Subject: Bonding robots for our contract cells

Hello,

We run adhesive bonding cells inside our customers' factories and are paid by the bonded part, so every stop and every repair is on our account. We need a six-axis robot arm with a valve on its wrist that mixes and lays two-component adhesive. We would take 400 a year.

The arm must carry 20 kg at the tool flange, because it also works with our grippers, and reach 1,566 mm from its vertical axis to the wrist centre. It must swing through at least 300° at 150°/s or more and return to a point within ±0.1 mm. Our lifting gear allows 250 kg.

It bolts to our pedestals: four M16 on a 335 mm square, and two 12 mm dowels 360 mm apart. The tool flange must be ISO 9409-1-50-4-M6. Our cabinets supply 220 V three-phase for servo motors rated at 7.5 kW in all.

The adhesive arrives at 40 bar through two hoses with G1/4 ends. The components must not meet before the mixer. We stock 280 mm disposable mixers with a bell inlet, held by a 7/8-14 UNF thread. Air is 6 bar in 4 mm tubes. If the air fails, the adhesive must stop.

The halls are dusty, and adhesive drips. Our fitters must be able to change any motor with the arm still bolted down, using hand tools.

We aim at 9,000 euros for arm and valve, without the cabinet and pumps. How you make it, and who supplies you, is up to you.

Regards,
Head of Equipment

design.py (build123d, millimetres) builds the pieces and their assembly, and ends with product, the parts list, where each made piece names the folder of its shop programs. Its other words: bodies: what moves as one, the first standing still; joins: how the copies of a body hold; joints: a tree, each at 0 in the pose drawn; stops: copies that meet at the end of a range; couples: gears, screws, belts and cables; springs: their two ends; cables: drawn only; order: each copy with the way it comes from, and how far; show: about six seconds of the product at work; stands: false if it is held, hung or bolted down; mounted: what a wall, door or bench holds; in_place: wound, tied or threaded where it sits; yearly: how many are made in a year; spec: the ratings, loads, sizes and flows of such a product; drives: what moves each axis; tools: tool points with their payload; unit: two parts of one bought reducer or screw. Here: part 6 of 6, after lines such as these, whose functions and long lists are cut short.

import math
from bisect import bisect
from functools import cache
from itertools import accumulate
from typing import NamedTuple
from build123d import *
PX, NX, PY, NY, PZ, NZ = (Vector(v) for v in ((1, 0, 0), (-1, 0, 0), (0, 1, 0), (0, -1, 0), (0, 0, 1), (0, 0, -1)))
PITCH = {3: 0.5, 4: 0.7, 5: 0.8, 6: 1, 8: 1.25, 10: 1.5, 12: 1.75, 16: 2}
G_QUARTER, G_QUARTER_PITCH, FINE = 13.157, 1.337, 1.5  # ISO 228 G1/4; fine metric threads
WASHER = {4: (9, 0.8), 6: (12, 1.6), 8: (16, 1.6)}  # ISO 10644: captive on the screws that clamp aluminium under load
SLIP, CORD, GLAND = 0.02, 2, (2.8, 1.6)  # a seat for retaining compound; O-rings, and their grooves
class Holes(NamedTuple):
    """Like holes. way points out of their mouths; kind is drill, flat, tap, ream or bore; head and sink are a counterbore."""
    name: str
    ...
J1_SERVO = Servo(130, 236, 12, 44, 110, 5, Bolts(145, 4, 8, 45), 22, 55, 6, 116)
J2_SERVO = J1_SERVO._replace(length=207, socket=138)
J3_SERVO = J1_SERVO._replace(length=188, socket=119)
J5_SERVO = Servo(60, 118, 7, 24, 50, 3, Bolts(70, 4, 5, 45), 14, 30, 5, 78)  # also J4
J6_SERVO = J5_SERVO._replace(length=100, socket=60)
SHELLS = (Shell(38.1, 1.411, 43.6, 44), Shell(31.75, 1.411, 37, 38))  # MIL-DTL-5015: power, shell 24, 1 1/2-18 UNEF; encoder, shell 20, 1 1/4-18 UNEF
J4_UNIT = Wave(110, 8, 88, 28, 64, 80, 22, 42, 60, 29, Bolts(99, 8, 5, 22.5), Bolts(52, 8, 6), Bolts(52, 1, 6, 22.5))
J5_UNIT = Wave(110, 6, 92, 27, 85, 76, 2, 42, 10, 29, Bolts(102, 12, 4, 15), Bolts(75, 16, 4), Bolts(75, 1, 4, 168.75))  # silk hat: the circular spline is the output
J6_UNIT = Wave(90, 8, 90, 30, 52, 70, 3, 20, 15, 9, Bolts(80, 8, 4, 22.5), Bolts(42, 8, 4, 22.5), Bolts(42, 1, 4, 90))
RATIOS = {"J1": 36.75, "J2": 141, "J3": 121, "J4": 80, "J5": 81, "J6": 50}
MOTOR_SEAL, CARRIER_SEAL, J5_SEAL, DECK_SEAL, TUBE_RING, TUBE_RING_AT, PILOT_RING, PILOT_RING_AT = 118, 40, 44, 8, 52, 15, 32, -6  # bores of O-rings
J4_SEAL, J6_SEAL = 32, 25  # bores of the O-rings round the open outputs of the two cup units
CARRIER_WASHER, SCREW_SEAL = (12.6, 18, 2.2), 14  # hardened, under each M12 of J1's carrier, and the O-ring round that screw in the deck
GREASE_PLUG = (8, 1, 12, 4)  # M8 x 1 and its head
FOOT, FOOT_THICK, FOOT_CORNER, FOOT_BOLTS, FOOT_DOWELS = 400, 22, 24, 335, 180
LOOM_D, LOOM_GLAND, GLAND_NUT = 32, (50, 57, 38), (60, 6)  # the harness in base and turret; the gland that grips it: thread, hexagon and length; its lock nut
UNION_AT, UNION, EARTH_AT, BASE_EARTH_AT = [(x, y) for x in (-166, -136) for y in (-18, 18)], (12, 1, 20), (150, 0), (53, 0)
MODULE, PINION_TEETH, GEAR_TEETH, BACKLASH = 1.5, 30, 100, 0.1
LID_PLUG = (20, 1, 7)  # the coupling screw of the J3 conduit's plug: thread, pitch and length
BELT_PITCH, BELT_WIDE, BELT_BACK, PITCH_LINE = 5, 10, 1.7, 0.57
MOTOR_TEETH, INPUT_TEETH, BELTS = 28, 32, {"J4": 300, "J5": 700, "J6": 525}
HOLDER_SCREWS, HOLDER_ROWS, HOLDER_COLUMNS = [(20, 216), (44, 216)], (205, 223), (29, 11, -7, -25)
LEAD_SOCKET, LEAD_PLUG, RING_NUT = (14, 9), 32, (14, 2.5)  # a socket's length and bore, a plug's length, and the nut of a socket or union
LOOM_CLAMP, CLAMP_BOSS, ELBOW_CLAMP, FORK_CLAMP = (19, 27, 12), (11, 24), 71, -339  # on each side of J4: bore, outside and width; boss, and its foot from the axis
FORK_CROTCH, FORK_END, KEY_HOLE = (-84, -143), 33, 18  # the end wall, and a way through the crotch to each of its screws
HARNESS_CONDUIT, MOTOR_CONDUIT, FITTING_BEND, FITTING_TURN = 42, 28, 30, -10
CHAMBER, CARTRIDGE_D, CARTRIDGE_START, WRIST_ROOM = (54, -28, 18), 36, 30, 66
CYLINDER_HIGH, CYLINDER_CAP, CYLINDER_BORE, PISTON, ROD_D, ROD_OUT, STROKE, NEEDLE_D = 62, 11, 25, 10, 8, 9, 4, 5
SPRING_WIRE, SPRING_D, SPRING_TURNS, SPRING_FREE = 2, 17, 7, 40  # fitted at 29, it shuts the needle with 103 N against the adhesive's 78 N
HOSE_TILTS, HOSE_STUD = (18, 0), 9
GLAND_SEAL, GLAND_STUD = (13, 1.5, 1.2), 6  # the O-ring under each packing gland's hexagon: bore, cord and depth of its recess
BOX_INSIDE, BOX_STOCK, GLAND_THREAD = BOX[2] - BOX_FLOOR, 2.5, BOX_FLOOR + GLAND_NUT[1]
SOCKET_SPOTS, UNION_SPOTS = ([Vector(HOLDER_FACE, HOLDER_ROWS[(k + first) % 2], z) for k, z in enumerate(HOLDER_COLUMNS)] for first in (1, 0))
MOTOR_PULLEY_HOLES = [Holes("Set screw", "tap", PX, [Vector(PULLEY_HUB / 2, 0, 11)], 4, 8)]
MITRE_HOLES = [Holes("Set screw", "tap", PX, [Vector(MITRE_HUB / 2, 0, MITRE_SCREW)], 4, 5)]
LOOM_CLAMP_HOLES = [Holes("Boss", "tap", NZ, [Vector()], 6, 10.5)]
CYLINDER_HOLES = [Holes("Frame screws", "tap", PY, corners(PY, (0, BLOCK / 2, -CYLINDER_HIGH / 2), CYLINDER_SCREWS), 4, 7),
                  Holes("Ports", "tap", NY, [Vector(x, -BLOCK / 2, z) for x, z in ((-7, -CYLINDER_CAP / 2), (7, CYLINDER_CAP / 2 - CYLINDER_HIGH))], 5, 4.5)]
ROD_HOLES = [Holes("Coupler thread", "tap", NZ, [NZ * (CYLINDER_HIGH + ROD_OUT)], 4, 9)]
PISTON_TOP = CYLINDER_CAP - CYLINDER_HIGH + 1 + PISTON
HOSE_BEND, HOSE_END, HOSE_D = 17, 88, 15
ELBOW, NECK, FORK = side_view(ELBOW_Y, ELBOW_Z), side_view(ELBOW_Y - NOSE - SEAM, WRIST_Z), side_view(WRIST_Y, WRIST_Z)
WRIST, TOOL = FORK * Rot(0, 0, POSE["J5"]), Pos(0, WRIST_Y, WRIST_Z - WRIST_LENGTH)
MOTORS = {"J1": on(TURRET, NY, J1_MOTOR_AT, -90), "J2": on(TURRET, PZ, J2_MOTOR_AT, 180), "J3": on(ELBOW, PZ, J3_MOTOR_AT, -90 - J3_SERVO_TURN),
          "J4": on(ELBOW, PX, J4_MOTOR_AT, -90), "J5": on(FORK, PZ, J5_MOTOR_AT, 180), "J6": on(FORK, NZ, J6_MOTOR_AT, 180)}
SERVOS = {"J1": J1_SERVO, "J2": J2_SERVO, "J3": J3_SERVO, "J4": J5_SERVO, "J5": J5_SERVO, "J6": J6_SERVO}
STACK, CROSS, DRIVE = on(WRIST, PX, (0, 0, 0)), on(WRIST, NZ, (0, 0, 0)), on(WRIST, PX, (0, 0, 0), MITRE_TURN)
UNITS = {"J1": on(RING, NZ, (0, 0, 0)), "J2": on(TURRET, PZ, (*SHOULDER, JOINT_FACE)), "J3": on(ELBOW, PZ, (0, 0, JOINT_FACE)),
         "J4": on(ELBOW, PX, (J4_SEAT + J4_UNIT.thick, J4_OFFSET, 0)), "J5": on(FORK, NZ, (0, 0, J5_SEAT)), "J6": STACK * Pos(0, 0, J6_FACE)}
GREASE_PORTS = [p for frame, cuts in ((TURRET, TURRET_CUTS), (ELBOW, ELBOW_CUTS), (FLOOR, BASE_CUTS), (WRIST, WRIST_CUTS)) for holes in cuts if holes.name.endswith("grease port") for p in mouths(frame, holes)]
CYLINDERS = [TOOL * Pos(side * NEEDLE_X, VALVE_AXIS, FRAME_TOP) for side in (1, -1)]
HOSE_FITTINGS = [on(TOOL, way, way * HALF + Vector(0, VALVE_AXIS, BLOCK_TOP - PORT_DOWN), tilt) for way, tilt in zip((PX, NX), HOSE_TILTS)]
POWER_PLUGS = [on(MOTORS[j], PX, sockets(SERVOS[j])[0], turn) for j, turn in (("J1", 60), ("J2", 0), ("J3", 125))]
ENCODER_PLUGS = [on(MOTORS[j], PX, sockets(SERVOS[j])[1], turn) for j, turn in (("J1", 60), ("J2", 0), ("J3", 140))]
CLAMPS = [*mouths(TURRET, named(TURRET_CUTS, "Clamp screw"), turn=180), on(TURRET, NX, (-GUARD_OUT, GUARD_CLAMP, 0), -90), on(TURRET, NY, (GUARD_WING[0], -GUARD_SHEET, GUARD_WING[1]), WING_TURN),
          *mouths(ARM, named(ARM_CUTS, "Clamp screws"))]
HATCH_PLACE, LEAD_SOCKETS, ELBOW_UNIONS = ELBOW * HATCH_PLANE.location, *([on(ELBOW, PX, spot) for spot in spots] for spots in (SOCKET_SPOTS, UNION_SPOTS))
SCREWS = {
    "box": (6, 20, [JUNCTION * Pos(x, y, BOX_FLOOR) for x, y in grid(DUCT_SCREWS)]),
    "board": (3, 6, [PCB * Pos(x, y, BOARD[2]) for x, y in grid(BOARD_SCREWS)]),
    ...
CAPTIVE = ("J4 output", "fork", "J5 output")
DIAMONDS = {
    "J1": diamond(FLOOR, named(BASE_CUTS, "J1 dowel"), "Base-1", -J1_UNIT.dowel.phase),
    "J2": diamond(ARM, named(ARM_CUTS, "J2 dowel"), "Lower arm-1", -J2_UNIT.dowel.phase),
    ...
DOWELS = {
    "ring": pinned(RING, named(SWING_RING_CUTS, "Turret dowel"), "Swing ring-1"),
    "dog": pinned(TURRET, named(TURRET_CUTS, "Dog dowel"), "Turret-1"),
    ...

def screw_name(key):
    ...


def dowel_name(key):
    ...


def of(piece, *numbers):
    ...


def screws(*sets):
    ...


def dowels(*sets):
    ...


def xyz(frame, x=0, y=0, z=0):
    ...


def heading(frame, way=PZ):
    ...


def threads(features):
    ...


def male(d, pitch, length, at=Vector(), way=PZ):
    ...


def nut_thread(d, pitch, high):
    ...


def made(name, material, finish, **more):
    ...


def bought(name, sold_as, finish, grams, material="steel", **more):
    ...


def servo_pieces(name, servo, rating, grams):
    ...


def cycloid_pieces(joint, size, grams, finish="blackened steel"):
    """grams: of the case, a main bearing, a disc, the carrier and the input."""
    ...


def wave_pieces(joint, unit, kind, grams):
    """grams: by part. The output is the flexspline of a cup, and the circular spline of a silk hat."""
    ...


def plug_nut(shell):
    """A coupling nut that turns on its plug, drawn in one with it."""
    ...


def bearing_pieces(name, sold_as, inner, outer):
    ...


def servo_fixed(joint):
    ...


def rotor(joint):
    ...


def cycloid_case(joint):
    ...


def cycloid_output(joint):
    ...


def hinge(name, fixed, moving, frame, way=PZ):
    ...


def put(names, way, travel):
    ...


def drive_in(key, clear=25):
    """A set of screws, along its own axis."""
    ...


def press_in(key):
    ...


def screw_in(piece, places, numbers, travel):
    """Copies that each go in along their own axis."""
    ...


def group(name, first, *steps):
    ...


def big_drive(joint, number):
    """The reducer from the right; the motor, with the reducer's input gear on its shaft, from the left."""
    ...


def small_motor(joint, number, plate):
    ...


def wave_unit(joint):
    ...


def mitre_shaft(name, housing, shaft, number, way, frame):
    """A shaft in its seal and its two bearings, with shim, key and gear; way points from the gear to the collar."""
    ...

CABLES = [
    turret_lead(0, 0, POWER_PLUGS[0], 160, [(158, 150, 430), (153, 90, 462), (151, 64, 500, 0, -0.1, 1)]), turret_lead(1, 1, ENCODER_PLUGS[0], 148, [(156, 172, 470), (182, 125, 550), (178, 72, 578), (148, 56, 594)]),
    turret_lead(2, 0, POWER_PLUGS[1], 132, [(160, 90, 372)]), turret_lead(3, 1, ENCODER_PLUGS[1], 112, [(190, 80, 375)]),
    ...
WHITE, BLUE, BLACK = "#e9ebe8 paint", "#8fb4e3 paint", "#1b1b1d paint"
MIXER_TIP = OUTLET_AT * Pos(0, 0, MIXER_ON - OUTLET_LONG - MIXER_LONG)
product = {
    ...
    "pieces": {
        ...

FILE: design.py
        **made("Hatch gasket", "foam", "black rubber"), **made("Lid gasket", "foam", "grey rubber"), **made("Box gasket", "foam", "black rubber"), **made("Duct gasket", "foam", "black rubber"),
        **servo_pieces("J1", J1_SERVO, "2 kW 9.55 N m 4000 rpm", 11500), **servo_pieces("J2", J2_SERVO, "3 kW 9.55 N m 4500 rpm", 10500), **servo_pieces("J3", J3_SERVO, "1.5 kW 4.77 N m 4500 rpm", 8000),
        **servo_pieces("Wrist", J5_SERVO, "400 W 1.27 N m 6000 rpm", 1600), **servo_pieces("J6", J6_SERVO, "200 W 0.64 N m 6000 rpm", 1200),
        **cycloid_pieces("J1", "size 100, hollow, 980 N m", (4400, 650, 1500, 3900, 2400)),
        **cycloid_pieces("J2", "size 125, 1225 N m", (3600, 600, 1550, 4500, 750)), **cycloid_pieces("J3", "size 40, 412 N m", (2400, 350, 700, 2600, 700), "steel"),
        **wave_pieces("J4", J4_UNIT, "size 25, hollow cup, 82 N m", {"circular spline": 1200, "flexspline": 280, "wave generator": 420}),
        **wave_pieces("J5", J5_UNIT, "size 25, full-length silk hat with crossed roller bearing, 82 N m", {"circular spline": 380, "crossed roller": 190, "flexspline": 400, "wave generator": 230}),
        **wave_pieces("J6", J6_UNIT, "size 20, cup with crossed roller bearing, 33 N m", {"circular spline": 750, "crossed roller": 100, "flexspline": 210, "wave generator": 150}),
        **bought("Motor pulley", f"stock pulley HTD {MOTOR_TEETH}-5M with two flanges, bore 14 with keyway and set screw", "aluminium", 50, "aluminium", threads=threads(MOTOR_PULLEY_HOLES)),
        **{name: piece for joint, length in BELTS.items() for name, piece in bought(f"{joint} belt", f"toothed belt HTD {length}-5M-{BELT_WIDE}", "black rubber", length // 25, "rubber").items()},
        **bought("Mitre gear", "stock mitre gear, module 1.5, 20 teeth, hardened, bore 12 with keyway and set screw", "blackened steel", 55, threads=threads(MITRE_HOLES)),
        **bought("Gear key", "parallel key DIN 6885 A 4 x 4 x 14", "steel", 1.6), "Key screw": {"bought": "ISO4026 M4x4"},
        **bearing_pieces("Thin bearing", "ball bearing 6813-2RS 65 x 85 x 10", 50, 80), **bearing_pieces("Forearm bearing", "sealed crossed roller bearing 8016, 80 x 120 x 16", 320, 380),
        **bearing_pieces("Shaft bearing", "ball bearing 6901-2RS 12 x 24 x 6", 4, 7), **bought("Shim", "shim ring 12 x 15.5 x 1", "steel", 0.6),
        **bought("Buffer", STOP_BUFFER := "buffer cap 22 x 36 x 24, polyurethane 95 Shore A", "black rubber", 20, "TPU"), **bought("Shoulder buffer", STOP_BUFFER, "#d6d23c plastic", 20, "TPU"),
        **bought("Large washer", "washer ISO 7093 M4", "zinc steel", 0.8),
        **bought("Lip seal", "shaft seal DIN 3760 55 x 70 x 8", "black rubber", 15, "rubber NBR"), **bought("Shaft seal", "shaft seal DIN 3760 12 x 20 x 5", "black rubber", 2, "rubber FKM"),
        **bought("Sleeve seal", "shaft seal DIN 3760 26 x 42 x 7", "black rubber", 9, "rubber FKM"), **bought("End cap", "sealing end cap 42 x 7, rubber over steel", "black rubber", 11, "rubber NBR"),
        **{f"{name} O-ring": {"bought": f"ORING {bore}x{CORD}", "material": "rubber NBR"} for name, bore in (
            ("Motor", MOTOR_SEAL), ("Carrier", CARRIER_SEAL), ("Tube", TUBE_RING), ("Deck", DECK_SEAL), ("Screw", SCREW_SEAL), ("J4", J4_SEAL), ("J5", J5_SEAL), ("J6", J6_SEAL), ("Pilot", PILOT_RING))},
        **bought("Carrier washer", "conical spring washer for M12 cap screws, 12.6 x 18 x 2.2, 45 HRC, pressed flat", "blackened steel", 2.2),
        "Valve O-ring": {"bought": "ORING 6x1.5", "material": "rubber FKM"}, "Gland O-ring": {"bought": f"ORING {GLAND_SEAL[0]}x{GLAND_SEAL[1]}", "material": "rubber FKM"},
        **bought("Grease plug", "screw plug M8 x 1 with captive NBR seal", "zinc steel", 6, threads=male(*GREASE_PLUG[:2], 8)), **bought("Eye bolt", "eye bolt DIN 580 M16", "zinc steel", 280, threads=male(16, 2, 27)),
        **bought("Power socket", "heavy-duty socket, size 24B, 500 V, modules of 9 contacts of 40 A, 12 of 16 A and 12 of 10 A, and earth", "grey paint", 380, "aluminium"),
        **bought("Signal socket", "heavy-duty socket, size 10B, 42 contacts of 10 A", "grey paint", 190, "aluminium"),
        **bought("Air union", "push-in bulkhead union M12 x 1, 4 mm", "nickel", 18, "brass", threads=male(*UNION)),
        **bought("Loom gland", "cable gland M50 x 1.5, IP65, with face seal and split multi-hole insert", "black plastic", 85, "PA6", threads=male(LOOM_GLAND[0], FINE, GLAND_THREAD)),
        **bought("Gland nut", "lock nut M50 x 1.5", "black plastic", 10, "PA6", threads=nut_thread(LOOM_GLAND[0], FINE, GLAND_NUT[1])),
        **bought("Tube grommet", "push-in grommet 18, bore 13", "black rubber", 3, "rubber EPDM"),
        **bought("Hole plug", f"push-in blanking plug {KEY_HOLE}", "black rubber", 2, "rubber EPDM"),
        **bought("Power plug", "circular elbow plug MIL-DTL-5015 size 24-10, 7 contacts of 46 A", "#2b2f28 paint", 230, "aluminium", threads=plug_nut(SHELLS[0])),
        **bought("Encoder plug", "circular elbow plug MIL-DTL-5015 size 20, 17 contacts, with filter box", "#2b2f28 paint", 190, "aluminium", threads=plug_nut(SHELLS[1])),
        **bought("Lead socket", PUSH_PULL := "panel socket M12 x 1 with its push-pull plug, keyed and coded, 7 contacts, 250 V 9 A", "nickel", 8, "brass", threads=male(*UNION[:2], LEAD_SOCKET[0])),
        **bought("Lead plug", PUSH_PULL, "nickel", 14, "brass"),
        **bought("Socket nut", "panel nut M12 x 1, 14 across flats", "nickel", 1.2, "brass", threads=nut_thread(*UNION[:2], RING_NUT[1])),
        **bought("Lid socket", HYBRID := "hybrid panel socket M25 x 1.5 with its keyed angled plug for 28 mm conduit: 4 contacts of 630 V 20 A, 2 of 8 A and 7 screened", "black plastic", 20, "PA6",
                 threads=[*male(25, FINE, 7), *threads([Holes("Coupling", "tap", PZ, [PZ * 4], LID_PLUG[0], LID_PLUG[2] + 0.5, pitch=LID_PLUG[1])])]),
        **bought("Conduit fitting", HYBRID, "black plastic", 45, "PA6", threads=male(*LID_PLUG, PZ * 4)), **bought("Harness fitting", "conduit gland M36 x 1.5", "black plastic", 35, "PA6", threads=male(36, FINE, 10)),
        **bought("Conduit clamp", f"hinged conduit holder for {HARNESS_CONDUIT} mm", "black plastic", 18, "PA6"),
        **bought("Harness clamp", f"hinged conduit holder with rubber strain relief insert for a loom of {LOOM_D} mm", "black plastic", 28, "PA6"),
        **bought("Loom clamp", f"hinged cable clamp with latch and rubber lining for {LOOM_CLAMP[0]} mm, M6 boss", "black plastic", 7, "PA6", threads=threads(LOOM_CLAMP_HOLES)),
        **bought("Cylinder", AIR_CYLINDER := f"air cylinder, 25 bore, 5 stroke, double-acting, with closing spring {SPRING_WIRE} x {SPRING_D} x {SPRING_FREE}", BLACK, 55, "aluminium", threads=threads(CYLINDER_HOLES)), **bought("Cylinder barrel", AIR_CYLINDER, "#4a4c4e paint", 50, "aluminium"),
        **bought("Cylinder spring", AIR_CYLINDER, "steel", 8, "spring steel"),
        **bought("Cylinder rod", AIR_CYLINDER, "chrome", 35, threads=threads(ROD_HOLES)), **bought("Air elbow", "push-in air elbow M5, 4 mm", "black plastic", 4, "PBT", threads=male(5, 0.8, 3.5)),
        **bought("Packing gland", "packing gland M12 x 1 with PTFE seal for a 5 mm rod", "stainless steel", 9, "stainless steel 303", threads=male(12, 1, GLAND_STUD)),
        **bought("Hose fitting", "swivel hose elbow G1/4 with captive seal and crimp ferrule", "#b9b08a zinc steel", 130, threads=male(G_QUARTER, G_QUARTER_PITCH, HOSE_STUD)),
        **bought("Mixer", "static mixer 13-24 with bell inlet", "#12a070 plastic", 28, "PP"),
        **bought("Earth lock washer", "serrated lock washer DIN 6798 A 5.3", "zinc steel", 0.3), **bought("Earth lug", "ring cable lug DIN 46234 5-2.5", "tin", 1, "copper"), "Earth nut": {"bought": "ISO4032 M5"},
        "Washer": {"bought": "ISO7089 M5"}, "Guard nut": {"bought": "CLINCH M6"}, "Stop set screw": {"bought": "ISO4026 M8x12"},
        "Bracket washer": {"bought": "ISO7089 M6"}, "Gasket washer": {"bought": "ISO7089 M4"}, "Clinch nut": {"bought": "CLINCH M4"}, "Union nut": {"bought": "ISO4035 M12x1"},
        "Set screw": {"bought": "ISO4026 M4x6"}, **bought("Gallery plug", "screw plug M5 with captive FKM seal", "stainless steel", 1.5, "stainless steel 303", threads=male(5, 0.8, 5)),
        **{screw_name(key): {"bought": f"ISO4762 M{m}x{length}", "finish": "blackened steel"} for key, (m, length, _) in SCREWS.items() if key not in CAPTIVE},
        **{screw_name(key): {"bought": f"socket cap screw M{m}x{length}, class 12.9, with captive washer ISO 10644", "finish": "blackened steel", "material": "steel", "grams": round(0.0062 * m * m * (length + 2.5 * m), 1),
                             "threads": male(m, PITCH[m], length - WASHER[m][1])} for key, (m, length, _) in SCREWS.items() if key in CAPTIVE},
        **{dowel_name(key): {"bought": f"ISO2338 {d}x{length}"} for key, (d, length, *_) in DOWELS.items() if key not in ("dog", *DIAMONDS)},
        **bought(dowel_name("dog"), "hardened dowel ISO 8734 12 x 24", "steel", 21),
        **{dowel_name(key): {"bought": f"hardened diamond locating pin {d} x {length}, press-fit shank, relieved head", "finish": "steel", "material": "steel", "grams": round(0.005 * d * d * length, 1)}
           for key, (d, length, *_) in DIAMONDS.items()},
    },
    "bodies": {
        "base": ["Base-1"],
        "turret": ["Turret-1", "Swing ring-1", "Stop dog-1", "Cable guard-1", "Lip seal-1", "Thin bearing outer-1", "J1 O-ring-1", "J2 O-ring-1", "Harness clamp-1", *of("Conduit clamp", 1, 2), *cycloid_case("J1"), *cycloid_case("J2"),
                   *servo_fixed("J1"), *servo_fixed("J2"), *of("Grease plug", 1, 2, 3), *[name for piece in ("Motor O-ring", "Power plug", "Encoder plug", "Guard nut") for name in of(piece, 1, 2)],
                   *dowels("ring", "dog"), *screws("J1 case", "ring", "dog", "guard", "J1 motor", "J2 motor", "J2 case", "turret clamp", "guard clamp", "wing clamp")],
        "lower arm": ["Lower arm-1", "Shoulder buffer-1", "Buffer-2", *of("Stop pin", 1, 2), *of("Carrier O-ring", 1, 2), *of("Conduit clamp", 3, 4), *cycloid_output("J2"), *cycloid_output("J3"),
                      *dowels("J2", "J3"), *screws("J2 carrier", "J3 carrier", "arm clamps")],
        "elbow": ["Elbow housing-1", "Elbow lid-1", "Harness fitting-1", "Conduit fitting-1", "Motor bracket-1", "J3 O-ring-1", "J4 belt-1", *of("Grease plug", 4, 5), "Motor O-ring-3", "Power plug-3", "Encoder plug-3",
                  "J4 circular spline-1", "Forearm bearing outer-1", "Bearing cap-1", *of("Bracket washer", 1, 2), *cycloid_case("J3"), *servo_fixed("J3"), *servo_fixed("J4"),
                  "Elbow hatch-1", "Hatch gasket-1", "Lid gasket-1", *of("Gasket washer", *range(9, 16)), "Lid socket-1", "Coupler holder-1", "Loom clamp-1", *of("Clinch nut", 9, 10), *of("Air union", 5, 6, 7, 8),
                  *of("Lead socket", 1, 2, 3, 4), *of("Lead plug", 1, 2, 3, 4), *of("Socket nut", *range(1, 9)),
                  *screws("J3 case", "J3 motor", "J4 motor", "J4 plate", "J4 case", "bearing cap", "lid", "hatch", "holder", "elbow clamp", "accessory")],
        "forearm": ["Neck-1", "Fork-1", "Cable sleeve-1", "J4 flexspline-1", "Backing ring-1", "J4 O-ring-1", "Forearm bearing inner-1", "J5 belt-1", "J6 belt-1", "Thin bearing outer-2", "J5 flexspline-1", "J5 crossed roller-1",
                    *of("Side cover", 1, 2), *of("Cover gasket", 1, 2), *of("Motor plate", 1, 2), *of("Hole plug", 1, 2, 3, 4),
                    "Tube grommet-1", "Loom clamp-2", *of("Washer", *range(1, 9)), *of("Gasket washer", *range(1, 9)), *servo_fixed("J5"), *servo_fixed("J6"),
                    *dowels("J4", "neck", "fork"), *screws("J4 output", "fork", "fork clamp", "J5 case", "J5 motor", "J6 motor", "J5 plate", "J6 plate", "right cover", "left cover")],
        "wrist": ["Wrist body-1", "Trunnion-1", "Bearing cartridge-1", "Wrist ring-1", "Clamp ring-1", "J5 circular spline-1", "J5 O-ring-1", "Thin bearing inner-2", "J6 circular spline-1", "J6 crossed roller-1",
                  *of("Shaft bearing outer", 1, 2, 3, 4), *of("Shaft seal", 1, 2), *of("Pilot O-ring", 1, 2), *of("Grease plug", 7, 8),
                  *dowels("J5"), *screws("J5 output", "trunnion", "cartridge", "wrist ring", "J6 case")],
        "tool": ["Tool flange-1", "J6 O-ring-1", "J6 flexspline-1", "Adapter-1", "Top plate-1", "Back plate-1", "Valve frame-1", "Manifold-1", "Mixer-1", "Shroud-1", *of("Air elbow", 1, 2, 3, 4),
                 *[name for piece in ("Valve block", "Valve O-ring", "Gland O-ring", "Packing gland", "Cylinder", "Cylinder barrel", "Cylinder spring", "Gallery plug", "Hose fitting") for name in of(piece, 1, 2)],
                 *dowels("J6", "adapter", "top plate", "back plate", "frame", "manifold", "back plate diamond", "frame diamond", "manifold diamond"),
                 *screws("flange", "top plate", "back plate", "frame", "cylinders", "blocks", "manifold")],
        "J1 rotor": [rotor("J1"), "Pinion-1", "End washer-1", *screws("pinion")],
        "J1 input": ["J1 reducer input-1", "Centre gear-1", "Thin bearing inner-1", *screws("centre gear")],
        **{f"{j} rotor": [rotor(j), f"{j} reducer input-1", *screws(f"{j} input")] for j in ("J2", "J3")},
        **{f"{j} rotor": [rotor(j), f"Motor pulley-{n}", f"Set screw-{n}"] for n, j in enumerate(BELTS, 1)},
        **{f"{j} input": [f"{j} wave generator-1", f"Input pulley-{n}", seal, *screws(f"{j} pulley")] for n, j, seal in ((1, "J4", "Sleeve seal-1"), (2, "J5", "End cap-1"))},
        "cross shaft": ["Cross shaft-1", "Input pulley-3", "Mitre gear-1", "Shim-1", "Gear key-1", "Key screw-1", *of("Shaft bearing inner", 1, 2), *screws("J6 pulley")],
        "J6 input": ["Drive shaft-1", "J6 wave generator-1", "Mitre gear-2", "Shim-2", "Gear key-2", "Key screw-2", "Large washer-1", *of("Shaft bearing inner", 3, 4), *screws("generator")],
        **{f"needle {part}": [f"Needle-{n}", f"Needle coupler-{n}", f"Cylinder rod-{n}"] for n, part in enumerate("AB", 1)},
    },
    "joins": [
        *[[name, "Connector plate-1", "press"] for name in of("Clinch nut", *range(1, 9))], *[[name, "Coupler holder-1", "press"] for name in of("Clinch nut", 9, 10)],
        *[[name, host, "press"] for key, (*_, host) in DOWELS.items() for name in dowels(key)],
        *[[name, host, "press"] for host, names in (("Cable guard-1", of("Guard nut", 1, 2)), ("Lower arm-1", of("Stop pin", 1, 2)), ("Fork-1", ["Tube grommet-1", *of("Hole plug", 1, 2, 3, 4)])) for name in names],
        *[[*pair, "press"] for pair in (("Lip seal-1", "Turret-1"), ("Shaft seal-1", "Trunnion-1"), ("Shaft seal-2", "Bearing cartridge-1"), ("Thin bearing inner-1", "Centre gear-1"),
                                        ("Sleeve seal-1", "Input pulley-1"), ("End cap-1", "Input pulley-2"), ("Buffer-1", "Swing stop pin-1"), ("Shoulder buffer-1", "Stop pin-1"), ("Buffer-2", "Stop pin-2"))],
        # These bearing rings slide home and are set with a retaining compound that lets go for service
        *[[*pair, "glue"] for pair in (("Thin bearing outer-1", "Turret-1"), ("Thin bearing outer-2", "Fork-1"), *zip(of("Shaft bearing outer", 1, 2, 3, 4), 2 * ["Trunnion-1"] + 2 * ["Bearing cartridge-1"]),
                                       *zip(of("Shaft bearing inner", 1, 2, 3, 4), 2 * ["Cross shaft-1"] + 2 * ["Drive shaft-1"]))],
        # The same compound takes the play out of the forearm bearing's seats and of the keyed mitre gears, and seals the sleeve in the backing ring
        *[[*pair, "glue"] for pair in (("Forearm bearing outer-1", "Elbow housing-1"), ("Forearm bearing inner-1", "Backing ring-1"), ("Forearm bearing inner-1", "Neck-1"),
                                       ("Mitre gear-1", "Cross shaft-1"), ("Mitre gear-2", "Drive shaft-1"), ("Cable sleeve-1", "Backing ring-1"))],
    ],
    "joints": [
        hinge("J1", "base", "turret", UNITS["J1"], NZ), hinge("J2", "turret", "lower arm", UNITS["J2"], NZ), hinge("J3", "lower arm", "elbow", UNITS["J3"]),
        hinge("J4", "elbow", "forearm", UNITS["J4"]), hinge("J5", "forearm", "wrist", FORK), hinge("J6", "wrist", "tool", UNITS["J6"]),
        *[hinge(f"{j} rotor", fixed, f"{j} rotor", MOTORS[j]) for j, fixed in zip(SERVOS, ("turret", "turret", "elbow", "elbow", "forearm", "forearm"))],
        hinge("J1 input", "turret", "J1 input", UNITS["J1"]), hinge("J4 input", "elbow", "J4 input", UNITS["J4"]), hinge("J5 input", "forearm", "J5 input", UNITS["J5"], NZ),
        hinge("cross shaft", "wrist", "cross shaft", CROSS * Pos(0, 0, CARTRIDGE_START)), hinge("J6 input", "wrist", "J6 input", DRIVE * Pos(0, 0, CARTRIDGE_START)),
        *[{"name": f"needle {part}", "type": "slide", "on": "tool", "moves": f"needle {part}", "at": xyz(place, z=-CYLINDER_HIGH), "axis": PZ, "range": [0, STROKE]} for part, place in zip("AB", CYLINDERS)],
    ],
    "stops": [{"joint": f"needle {part}", "at": at, "between": [f"{a}-{n}", f"{b}-{n}"]} for n, part in enumerate("AB", 1) for at, a, b in ((0, "Needle", "Valve block"), (STROKE, "Cylinder rod", "Cylinder"))],
    "springs": [{"copy": f"Cylinder spring-{n}", "from": ["tool", xyz(place, z=-CYLINDER_CAP)], "to": [f"needle {part}", xyz(place, z=PISTON_TOP)]} for n, (part, place) in enumerate(zip("AB", CYLINDERS), 1)],
    "couples": [
        {"follows": "J1 input", "drive": "J1", "ratio": -RATIOS["J1"], "between": ["J1 reducer input-1", "J1 carrier-1"], "unit": True},
        {"follows": "J1 rotor", "drive": "J1 input", "ratio": -GEAR_TEETH / PINION_TEETH, "between": ["Pinion-1", "Centre gear-1"]},
        *[{"follows": f"{j} rotor", "drive": j, "ratio": -RATIOS[j], "between": [f"{j} reducer input-1", f"{j} carrier-1"], "unit": True} for j in ("J2", "J3")],
        *[{"follows": f"{j} input", "drive": j, "ratio": -RATIOS[j], "between": [f"{j} wave generator-1", f"{j} flexspline-1"], "unit": True} for j in ("J4", "J6")],
        {"follows": "J5 input", "drive": "J5", "ratio": RATIOS["J5"], "between": ["J5 wave generator-1", "J5 circular spline-1"], "unit": True},
        {"follows": "cross shaft", "drive": "J6 input", "ratio": -1, "between": ["Mitre gear-1", "Mitre gear-2"]},
        *[{"follows": f"{j} rotor", "drive": driven, "between": [f"Motor pulley-{n}", f"Input pulley-{n}"], "belt": f"{j} belt-1"} for n, (j, driven) in enumerate(zip(BELTS, ("J4 input", "J5 input", "cross shaft")), 1)],
    ],
    # Motor torque times ratio times efficiency (0.8 cycloidal, 0.7 strain wave), and no more than the reducer bears; the needles at 6 bar, less their springs
    "drives": [
        *[{"joint": j, "by": [servo_fixed(j)[0], rotor(j)], "rated": rated, "peak": peak, "speed": speed, "brake": True, **({"with": "J5"} if j == "J6" else {})} for j, rated, peak, speed in (
            ("J1", 930, 2450, 170), ("J2", 1070, 2690, 150), ("J3", 410, 1030, 170), ("J4", 80, 178, 340), ("J5", 80, 178, 340), ("J6", 25, 73, 500))],
        *[{"joint": f"needle {part}", "by": [f"Cylinder-{n}", f"Cylinder rod-{n}"], "rated": 120, "peak": 160, "speed": 100} for n, part in enumerate("AB", 1)],
    ],
    # With the whole payload and the forearm level, the forearm's bearing takes 260 N m of tilt at rest and 750 N m at J3's peak torque; it is rated for 1,475 N m, and 2,060 N m at rest
    "tools": [{"on": "Tool flange-1", "at": xyz(TOOL), "payload_kg": 20}],
    # Supply, all from the cabinet through the two sockets; its drives trip on overload, and its stop circuit takes the power off drives and brakes.
    #   220 V three-phase from six drives, power socket; rated / peak current:
    #     J1 10 / 26 A and J2 14 / 35 A on 4 mm2, J3 8 / 20 A on 2.5 mm2, by pins of 40 A and motor plugs of 46 A; J3 also by the lid's socket of 20 A
    #     J4 and J5 2.8 / 8.4 A, J6 1.6 / 4.8 A on 0.75 mm2, by pins of 16 A; J5 and J6 also by the holder's sockets of 9 A
    #   24 V 4 A from the cabinet's brake outputs: pins of 10 A and two cores in each power lead, 0.9 A at J1 to J3, 0.3 A at J4 to J6
    #   5 V 1.2 A and serial data from each drive, signal socket, which is smaller and takes no power plug: one screened lead to each encoder
    #   3.6 V 0.3 mA from the battery board, through its 100 mA fuse, to the signal socket, and on by two cores of each encoder lead
    #   earth from the power socket to a screw on the plate and one in the base, and a core in each power lead to its motor's frame
    #   air at 6 bar from the cell's two 5/2 valves, which rest with the needles shut: four tubes from the unions to the two cylinders, whose springs shut the needles if the air fails
    # The harness is gripped on both sides of each twisting joint: by the box's gland and the turret's clamp at J1, and by the clamps in elbow and fork at J4
    "cables": CABLES,
    "order": [
        {"put": ["Base-1"]}, put("Swing stop pin-1", PZ, 90), put("Stop set screw-1", PX, 40), put("Buffer-1", PZ, 30), *screw_in("Grease plug", GREASE_PORTS, [6], 25),
        put("Cable tube-1", PZ, 20), drive_in("tube"), {"put": ["Tube O-ring-1"], "in_place": "opened"}, put(["Deck O-ring-1", *of("Screw O-ring", *range(1, 10))], PZ, 20), press_in("J1"),
        group("J1 reducer", [*cycloid_case("J1"), *cycloid_output("J1"), "J1 reducer input-1"]), put("@J1 reducer", PZ, 150), put(of("Carrier washer", *range(1, 10)), PZ, 25), drive_in("J1 carrier"),
        group("ring", "Swing ring-1", press_in("ring")), put("@ring", PZ, 120), drive_in("J1 case"), {"put": ["J1 O-ring-1"], "in_place": "opened"},
        put("Centre gear-1", PZ, 70), drive_in("centre gear"), put(["Thin bearing inner-1", "Thin bearing outer-1"], PZ, 50),
        group("turret", "Turret-1", put("Lip seal-1", NZ, 90), press_in("dog"), put("Stop dog-1", NZ, 20), drive_in("dog"),
              group("guard", "Cable guard-1", put("Guard nut-1", NY, 10), put("Guard nut-2", PZ, 10)), put("@guard", NZ, 20), drive_in("guard"), *screw_in("Grease plug", GREASE_PORTS, (1, 2, 3), 45)),
        put("@turret", PZ, 260), drive_in("ring", 50),
        *[step for name, place, key in zip(("Harness clamp-1", *of("Conduit clamp", 1, 2)), CLAMPS, ("turret clamp", "guard clamp", "wing clamp")) for step in (put(name, heading(place), 20), drive_in(key, 55))],
        group("J1 motor", [*servo_fixed("J1"), rotor("J1")], put("Pinion-1", NZ, 60), put("End washer-1", NZ, 20), drive_in("pinion")), put("Motor O-ring-1", PZ, 20), put("@J1 motor", PZ, 110), drive_in("J1 motor"),
        *big_drive("J2", 2),
        group("lower arm", "Lower arm-1", put(of("Stop pin", 1, 2), PX, 45), put(["Shoulder buffer-1", "Buffer-2"], PX, 30), press_in("J2"), press_in("J3"), put(of("Carrier O-ring", 1, 2), PX, 30),
              put(of("Conduit clamp", 3, 4), NX, 20), drive_in("arm clamps", 55)), put("@lower arm", NX, 60), drive_in("J2 carrier"),
        group("elbow", "Elbow housing-1", *big_drive("J3", 3), *screw_in("Grease plug", GREASE_PORTS, (4, 5), 35), drive_in("accessory"), put("Harness fitting-1", NX, 20),
              group("J4 reducer", wave_unit("J4"), put("Input pulley-1", PY, 20), drive_in("J4 pulley"), put("Sleeve seal-1", PY, 20)), put("@J4 reducer", NY, 130), drive_in("J4 case", 45),
              group("backing ring", "Backing ring-1", press_in("J4"), press_in("neck"), put("J4 O-ring-1", PY, 20)), put("@backing ring", NY, 40), put(["Forearm bearing inner-1", "Forearm bearing outer-1"], NY, 25), put("Bearing cap-1", NY, 15), drive_in("bearing cap")),
        put("@elbow", PX, 60), drive_in("J3 carrier"),
        put("Cable sleeve-1", NY, 130), group("neck", "Neck-1", press_in("fork")), put("@neck", NY, 40), drive_in("J4 output", 220),
        put("Fork-1", NY, 20), drive_in("fork", 210), put(of("Hole plug", 1, 2, 3, 4), NY, 50),
        group("wrist body", "Wrist body-1", press_in("J5"), put("J5 O-ring-1", NX, 25), *screw_in("Grease plug", GREASE_PORTS, (7, 8), 25)),
        put("@wrist body", NY, 150), put(wave_unit("J5"), NX, 50), drive_in("J5 case"), put(screws("J5 output"), PX, 110),
        mitre_shaft("cross shaft", "Trunnion-1", "Cross shaft-1", 1, PX, CROSS),
        put(["Thin bearing inner-2", "Thin bearing outer-2"], PX, 30), put("@cross shaft", PX, 70), drive_in("trunnion"),
        put("Input pulley-2", NX, 20), drive_in("J5 pulley"), put("End cap-1", NX, 20), put("Input pulley-3", PX, 20), drive_in("J6 pulley"),
        mitre_shaft("drive shaft", "Bearing cartridge-1", "Drive shaft-1", 2, NZ, DRIVE), put("@drive shaft", NZ, 125), drive_in("cartridge"),
        put("Wrist ring-1", NZ, 50), drive_in("wrist ring"), put(wave_unit("J6"), NZ, 30), put("Clamp ring-1", NZ, 20), drive_in("J6 case"),
        put("Large washer-1", NZ, 40), drive_in("generator"), group("tool flange", "Tool flange-1", press_in("J6"), press_in("adapter"), put("J6 O-ring-1", PZ, 20)), put("@tool flange", NZ, 25), drive_in("flange"),
        {"put": ["Loom clamp-2"], "path": [NZ * 5, NY * 50, PX * 110]}, drive_in("fork clamp"),
        small_motor("J5", 2, "Motor plate-1"), put("@J5 motor", NX, 160), put(of("Washer", 1, 2, 3, 4), NX, 30), drive_in("J5 plate"),
        small_motor("J6", 3, "Motor plate-2"), put("@J6 motor", PX, 140), put(of("Washer", 5, 6, 7, 8), PX, 30), drive_in("J6 plate"),
        group("holder", "Coupler holder-1", put(of("Clinch nut", 9, 10), NX, 10), put([*of("Lead socket", 1, 2, 3, 4), *of("Air union", 5, 6, 7, 8)], NY, 25), put(of("Socket nut", *range(1, 9)), PY, 25),
              put("Loom clamp-1", NX, 20), drive_in("elbow clamp")),
        {"put": ["@holder"], "path": [NX * 2, NZ * 62, PX * 130]}, drive_in("holder"),
        small_motor("J4", 1, "Motor bracket-1"), put("@J4 motor", PX, 130), put(of("Bracket washer", 1, 2), PX, 40), drive_in("J4 plate"),
        {"put": [f"{j} belt-1" for j in BELTS], "in_place": "wound"},  # each is slipped over its pulleys and tensioned by the motor's slots
        # Only then are the wrist's leads drawn through J4, laid in their clamps and plugged in through the hatch; with plugs out and the clamp open, J4's belt passes over them
        *[{"put": [f"Lead plug-{n}"], "path": [NY * 22, PZ * (HOLDER_ROWS[1] + 8 - SOCKET_SPOTS[n - 1].Y), heading(HATCH_PLACE) * 70]} for n in (2, 4, 1, 3)],
        put("Hatch gasket-1", heading(HATCH_PLACE), 10), put("Elbow hatch-1", heading(HATCH_PLACE), 20), drive_in("hatch"),
        put("Lid gasket-1", PX, 20), put(of("Gasket washer", *range(9, 16)), PX, 10), group("lid", "Elbow lid-1", put("Lid socket-1", PX, 20)), put("@lid", PX, 20), drive_in("lid"), put("Conduit fitting-1", PX, 20),
        put("Tube grommet-1", PZ, 20), put("Cover gasket-1", NX, 30), put(of("Gasket washer", 1, 2, 3, 4), NX, 10), put("Side cover-1", NX, 30), drive_in("right cover"),
        put("Cover gasket-2", PX, 30), put(of("Gasket washer", 5, 6, 7, 8), PX, 10), put("Side cover-2", PX, 30), drive_in("left cover"),
        group("adapter", "Adapter-1", press_in("top plate")), put("@adapter", NZ, 20), group("top plate", "Top plate-1", press_in("back plate"), press_in("back plate diamond")), put("@top plate", NZ, 20), drive_in("top plate"),
        group("back plate", "Back plate-1", press_in("frame"), press_in("frame diamond")), put("@back plate", NY, 20), drive_in("back plate"),
        group("valve", "Manifold-1", press_in("manifold"), press_in("manifold diamond"), put("Gallery plug-1", PX, 15), put("Gallery plug-2", NX, 15), put(of("Valve O-ring", 1, 2), PZ, 10), put(of("Valve block", 1, 2), PZ, 10), drive_in("blocks"),
              put(of("Gland O-ring", 1, 2), PZ, 10), put(of("Packing gland", 1, 2), PZ, 15), put("Hose fitting-1", PX, 15), put("Hose fitting-2", NX, 15), put("Valve frame-1", PZ, 130), drive_in("manifold"),
              *[step for n in (1, 2) for step in (
                  group(f"cylinder {n}", [f"{piece}-{n}" for piece in ("Cylinder", "Cylinder barrel", "Cylinder rod", "Cylinder spring")], put(f"Needle coupler-{n}", NZ, 15), put(f"Needle-{n}", PX, 15),
                        put(of("Air elbow", 2 * n - 1, 2 * n), NY, 15)), put(f"@cylinder {n}", PZ, 125))],
              drive_in("cylinders"), put("Mixer-1", NZ, 15), put("Shroud-1", NZ, 300)),
        put("@valve", NY, 30), drive_in("frame"),
        *[put(f"{kind} plug-{n}", heading(plug), 20) for kind, plugs in (("Power", POWER_PLUGS), ("Encoder", ENCODER_PLUGS)) for n, plug in enumerate(plugs, 1)],
        group("box", "Connector box-1", put("Loom gland-1", NY, 20), put("Gland nut-1", PY, 60), put("Duct gasket-1", NY, 50), put("Box gasket-1", PY, 10), put("Battery board-1", PY, 70), drive_in("board")),
        put("@box", PY, 60), drive_in("box"), put("Earth lock washer-2", PY, 15), put("Earth lug-2", PY, 15), drive_in("base earth"),
        group("panel", "Connector plate-1", put(of("Clinch nut", *range(1, 9)), NY, 10), put(["Power socket-1", "Signal socket-1"], PY, 20), drive_in("sockets"),
              put(of("Air union", 1, 2, 3, 4), PY, 30), put(of("Union nut", 1, 2, 3, 4), NY, 30), drive_in("earth"),
              put("Earth lock washer-1", NY, 15), put("Earth lug-1", NY, 15), put("Earth nut-1", NY, 15)),
        put("@panel", PY, 30), drive_in("panel"),
        put("Eye bolt-1", PX, 35), put("Eye bolt-2", NX, 35),
    ],
    "show": [
        {"move": {"J1": -35, "J2": 52, "J3": 14, "J5": 38}, "seconds": 1.3},
        {"move": {"needle A": STROKE, "needle B": STROKE}, "seconds": 0.2},
        {"move": {"J1": 35, "J6": 70}, "seconds": 1.6, "steady": True},
        {"move": {"J2": 72, "J3": 46, "J5": 26}, "seconds": 0.8, "steady": True},
        {"move": {"needle A": 0, "needle B": 0}, "seconds": 0.2},
        {"move": {"J1": 10, "J2": 25, "J3": 35, "J4": 60, "J5": 50, "J6": -60}, "seconds": 1.1},
        {"move": {"J1": 0, "J2": 0, "J3": 0, "J4": 0, "J5": 0, "J6": 0}, "seconds": 1.2},
    ],
    "stands": False,
    "mounted": ["Base-1"],
    "spec": {
        "grams": 223000,
        "volts": 220, "watts": 7500,
        "loads": [{"in": name, "bar": 40} for name in ("Valve block-1", "Manifold-1")],
        "mates": [["Tool flange-1", "PCD 50"], ["Base-1", f"holes {FOOT_BOLTS}"]],
        "flows": [{"of": "adhesive", "bar": 40, "in": xyz(fitting, HOSE_END - 3, 0, HOSE_BEND), "out": xyz(MIXER_TIP, z=2), "open": {f"needle {part}": STROKE}, "shut": {f"needle {part}": 0}, "bore": 2}
                  for part, fitting in zip("AB", HOSE_FITTINGS)],
    },
}
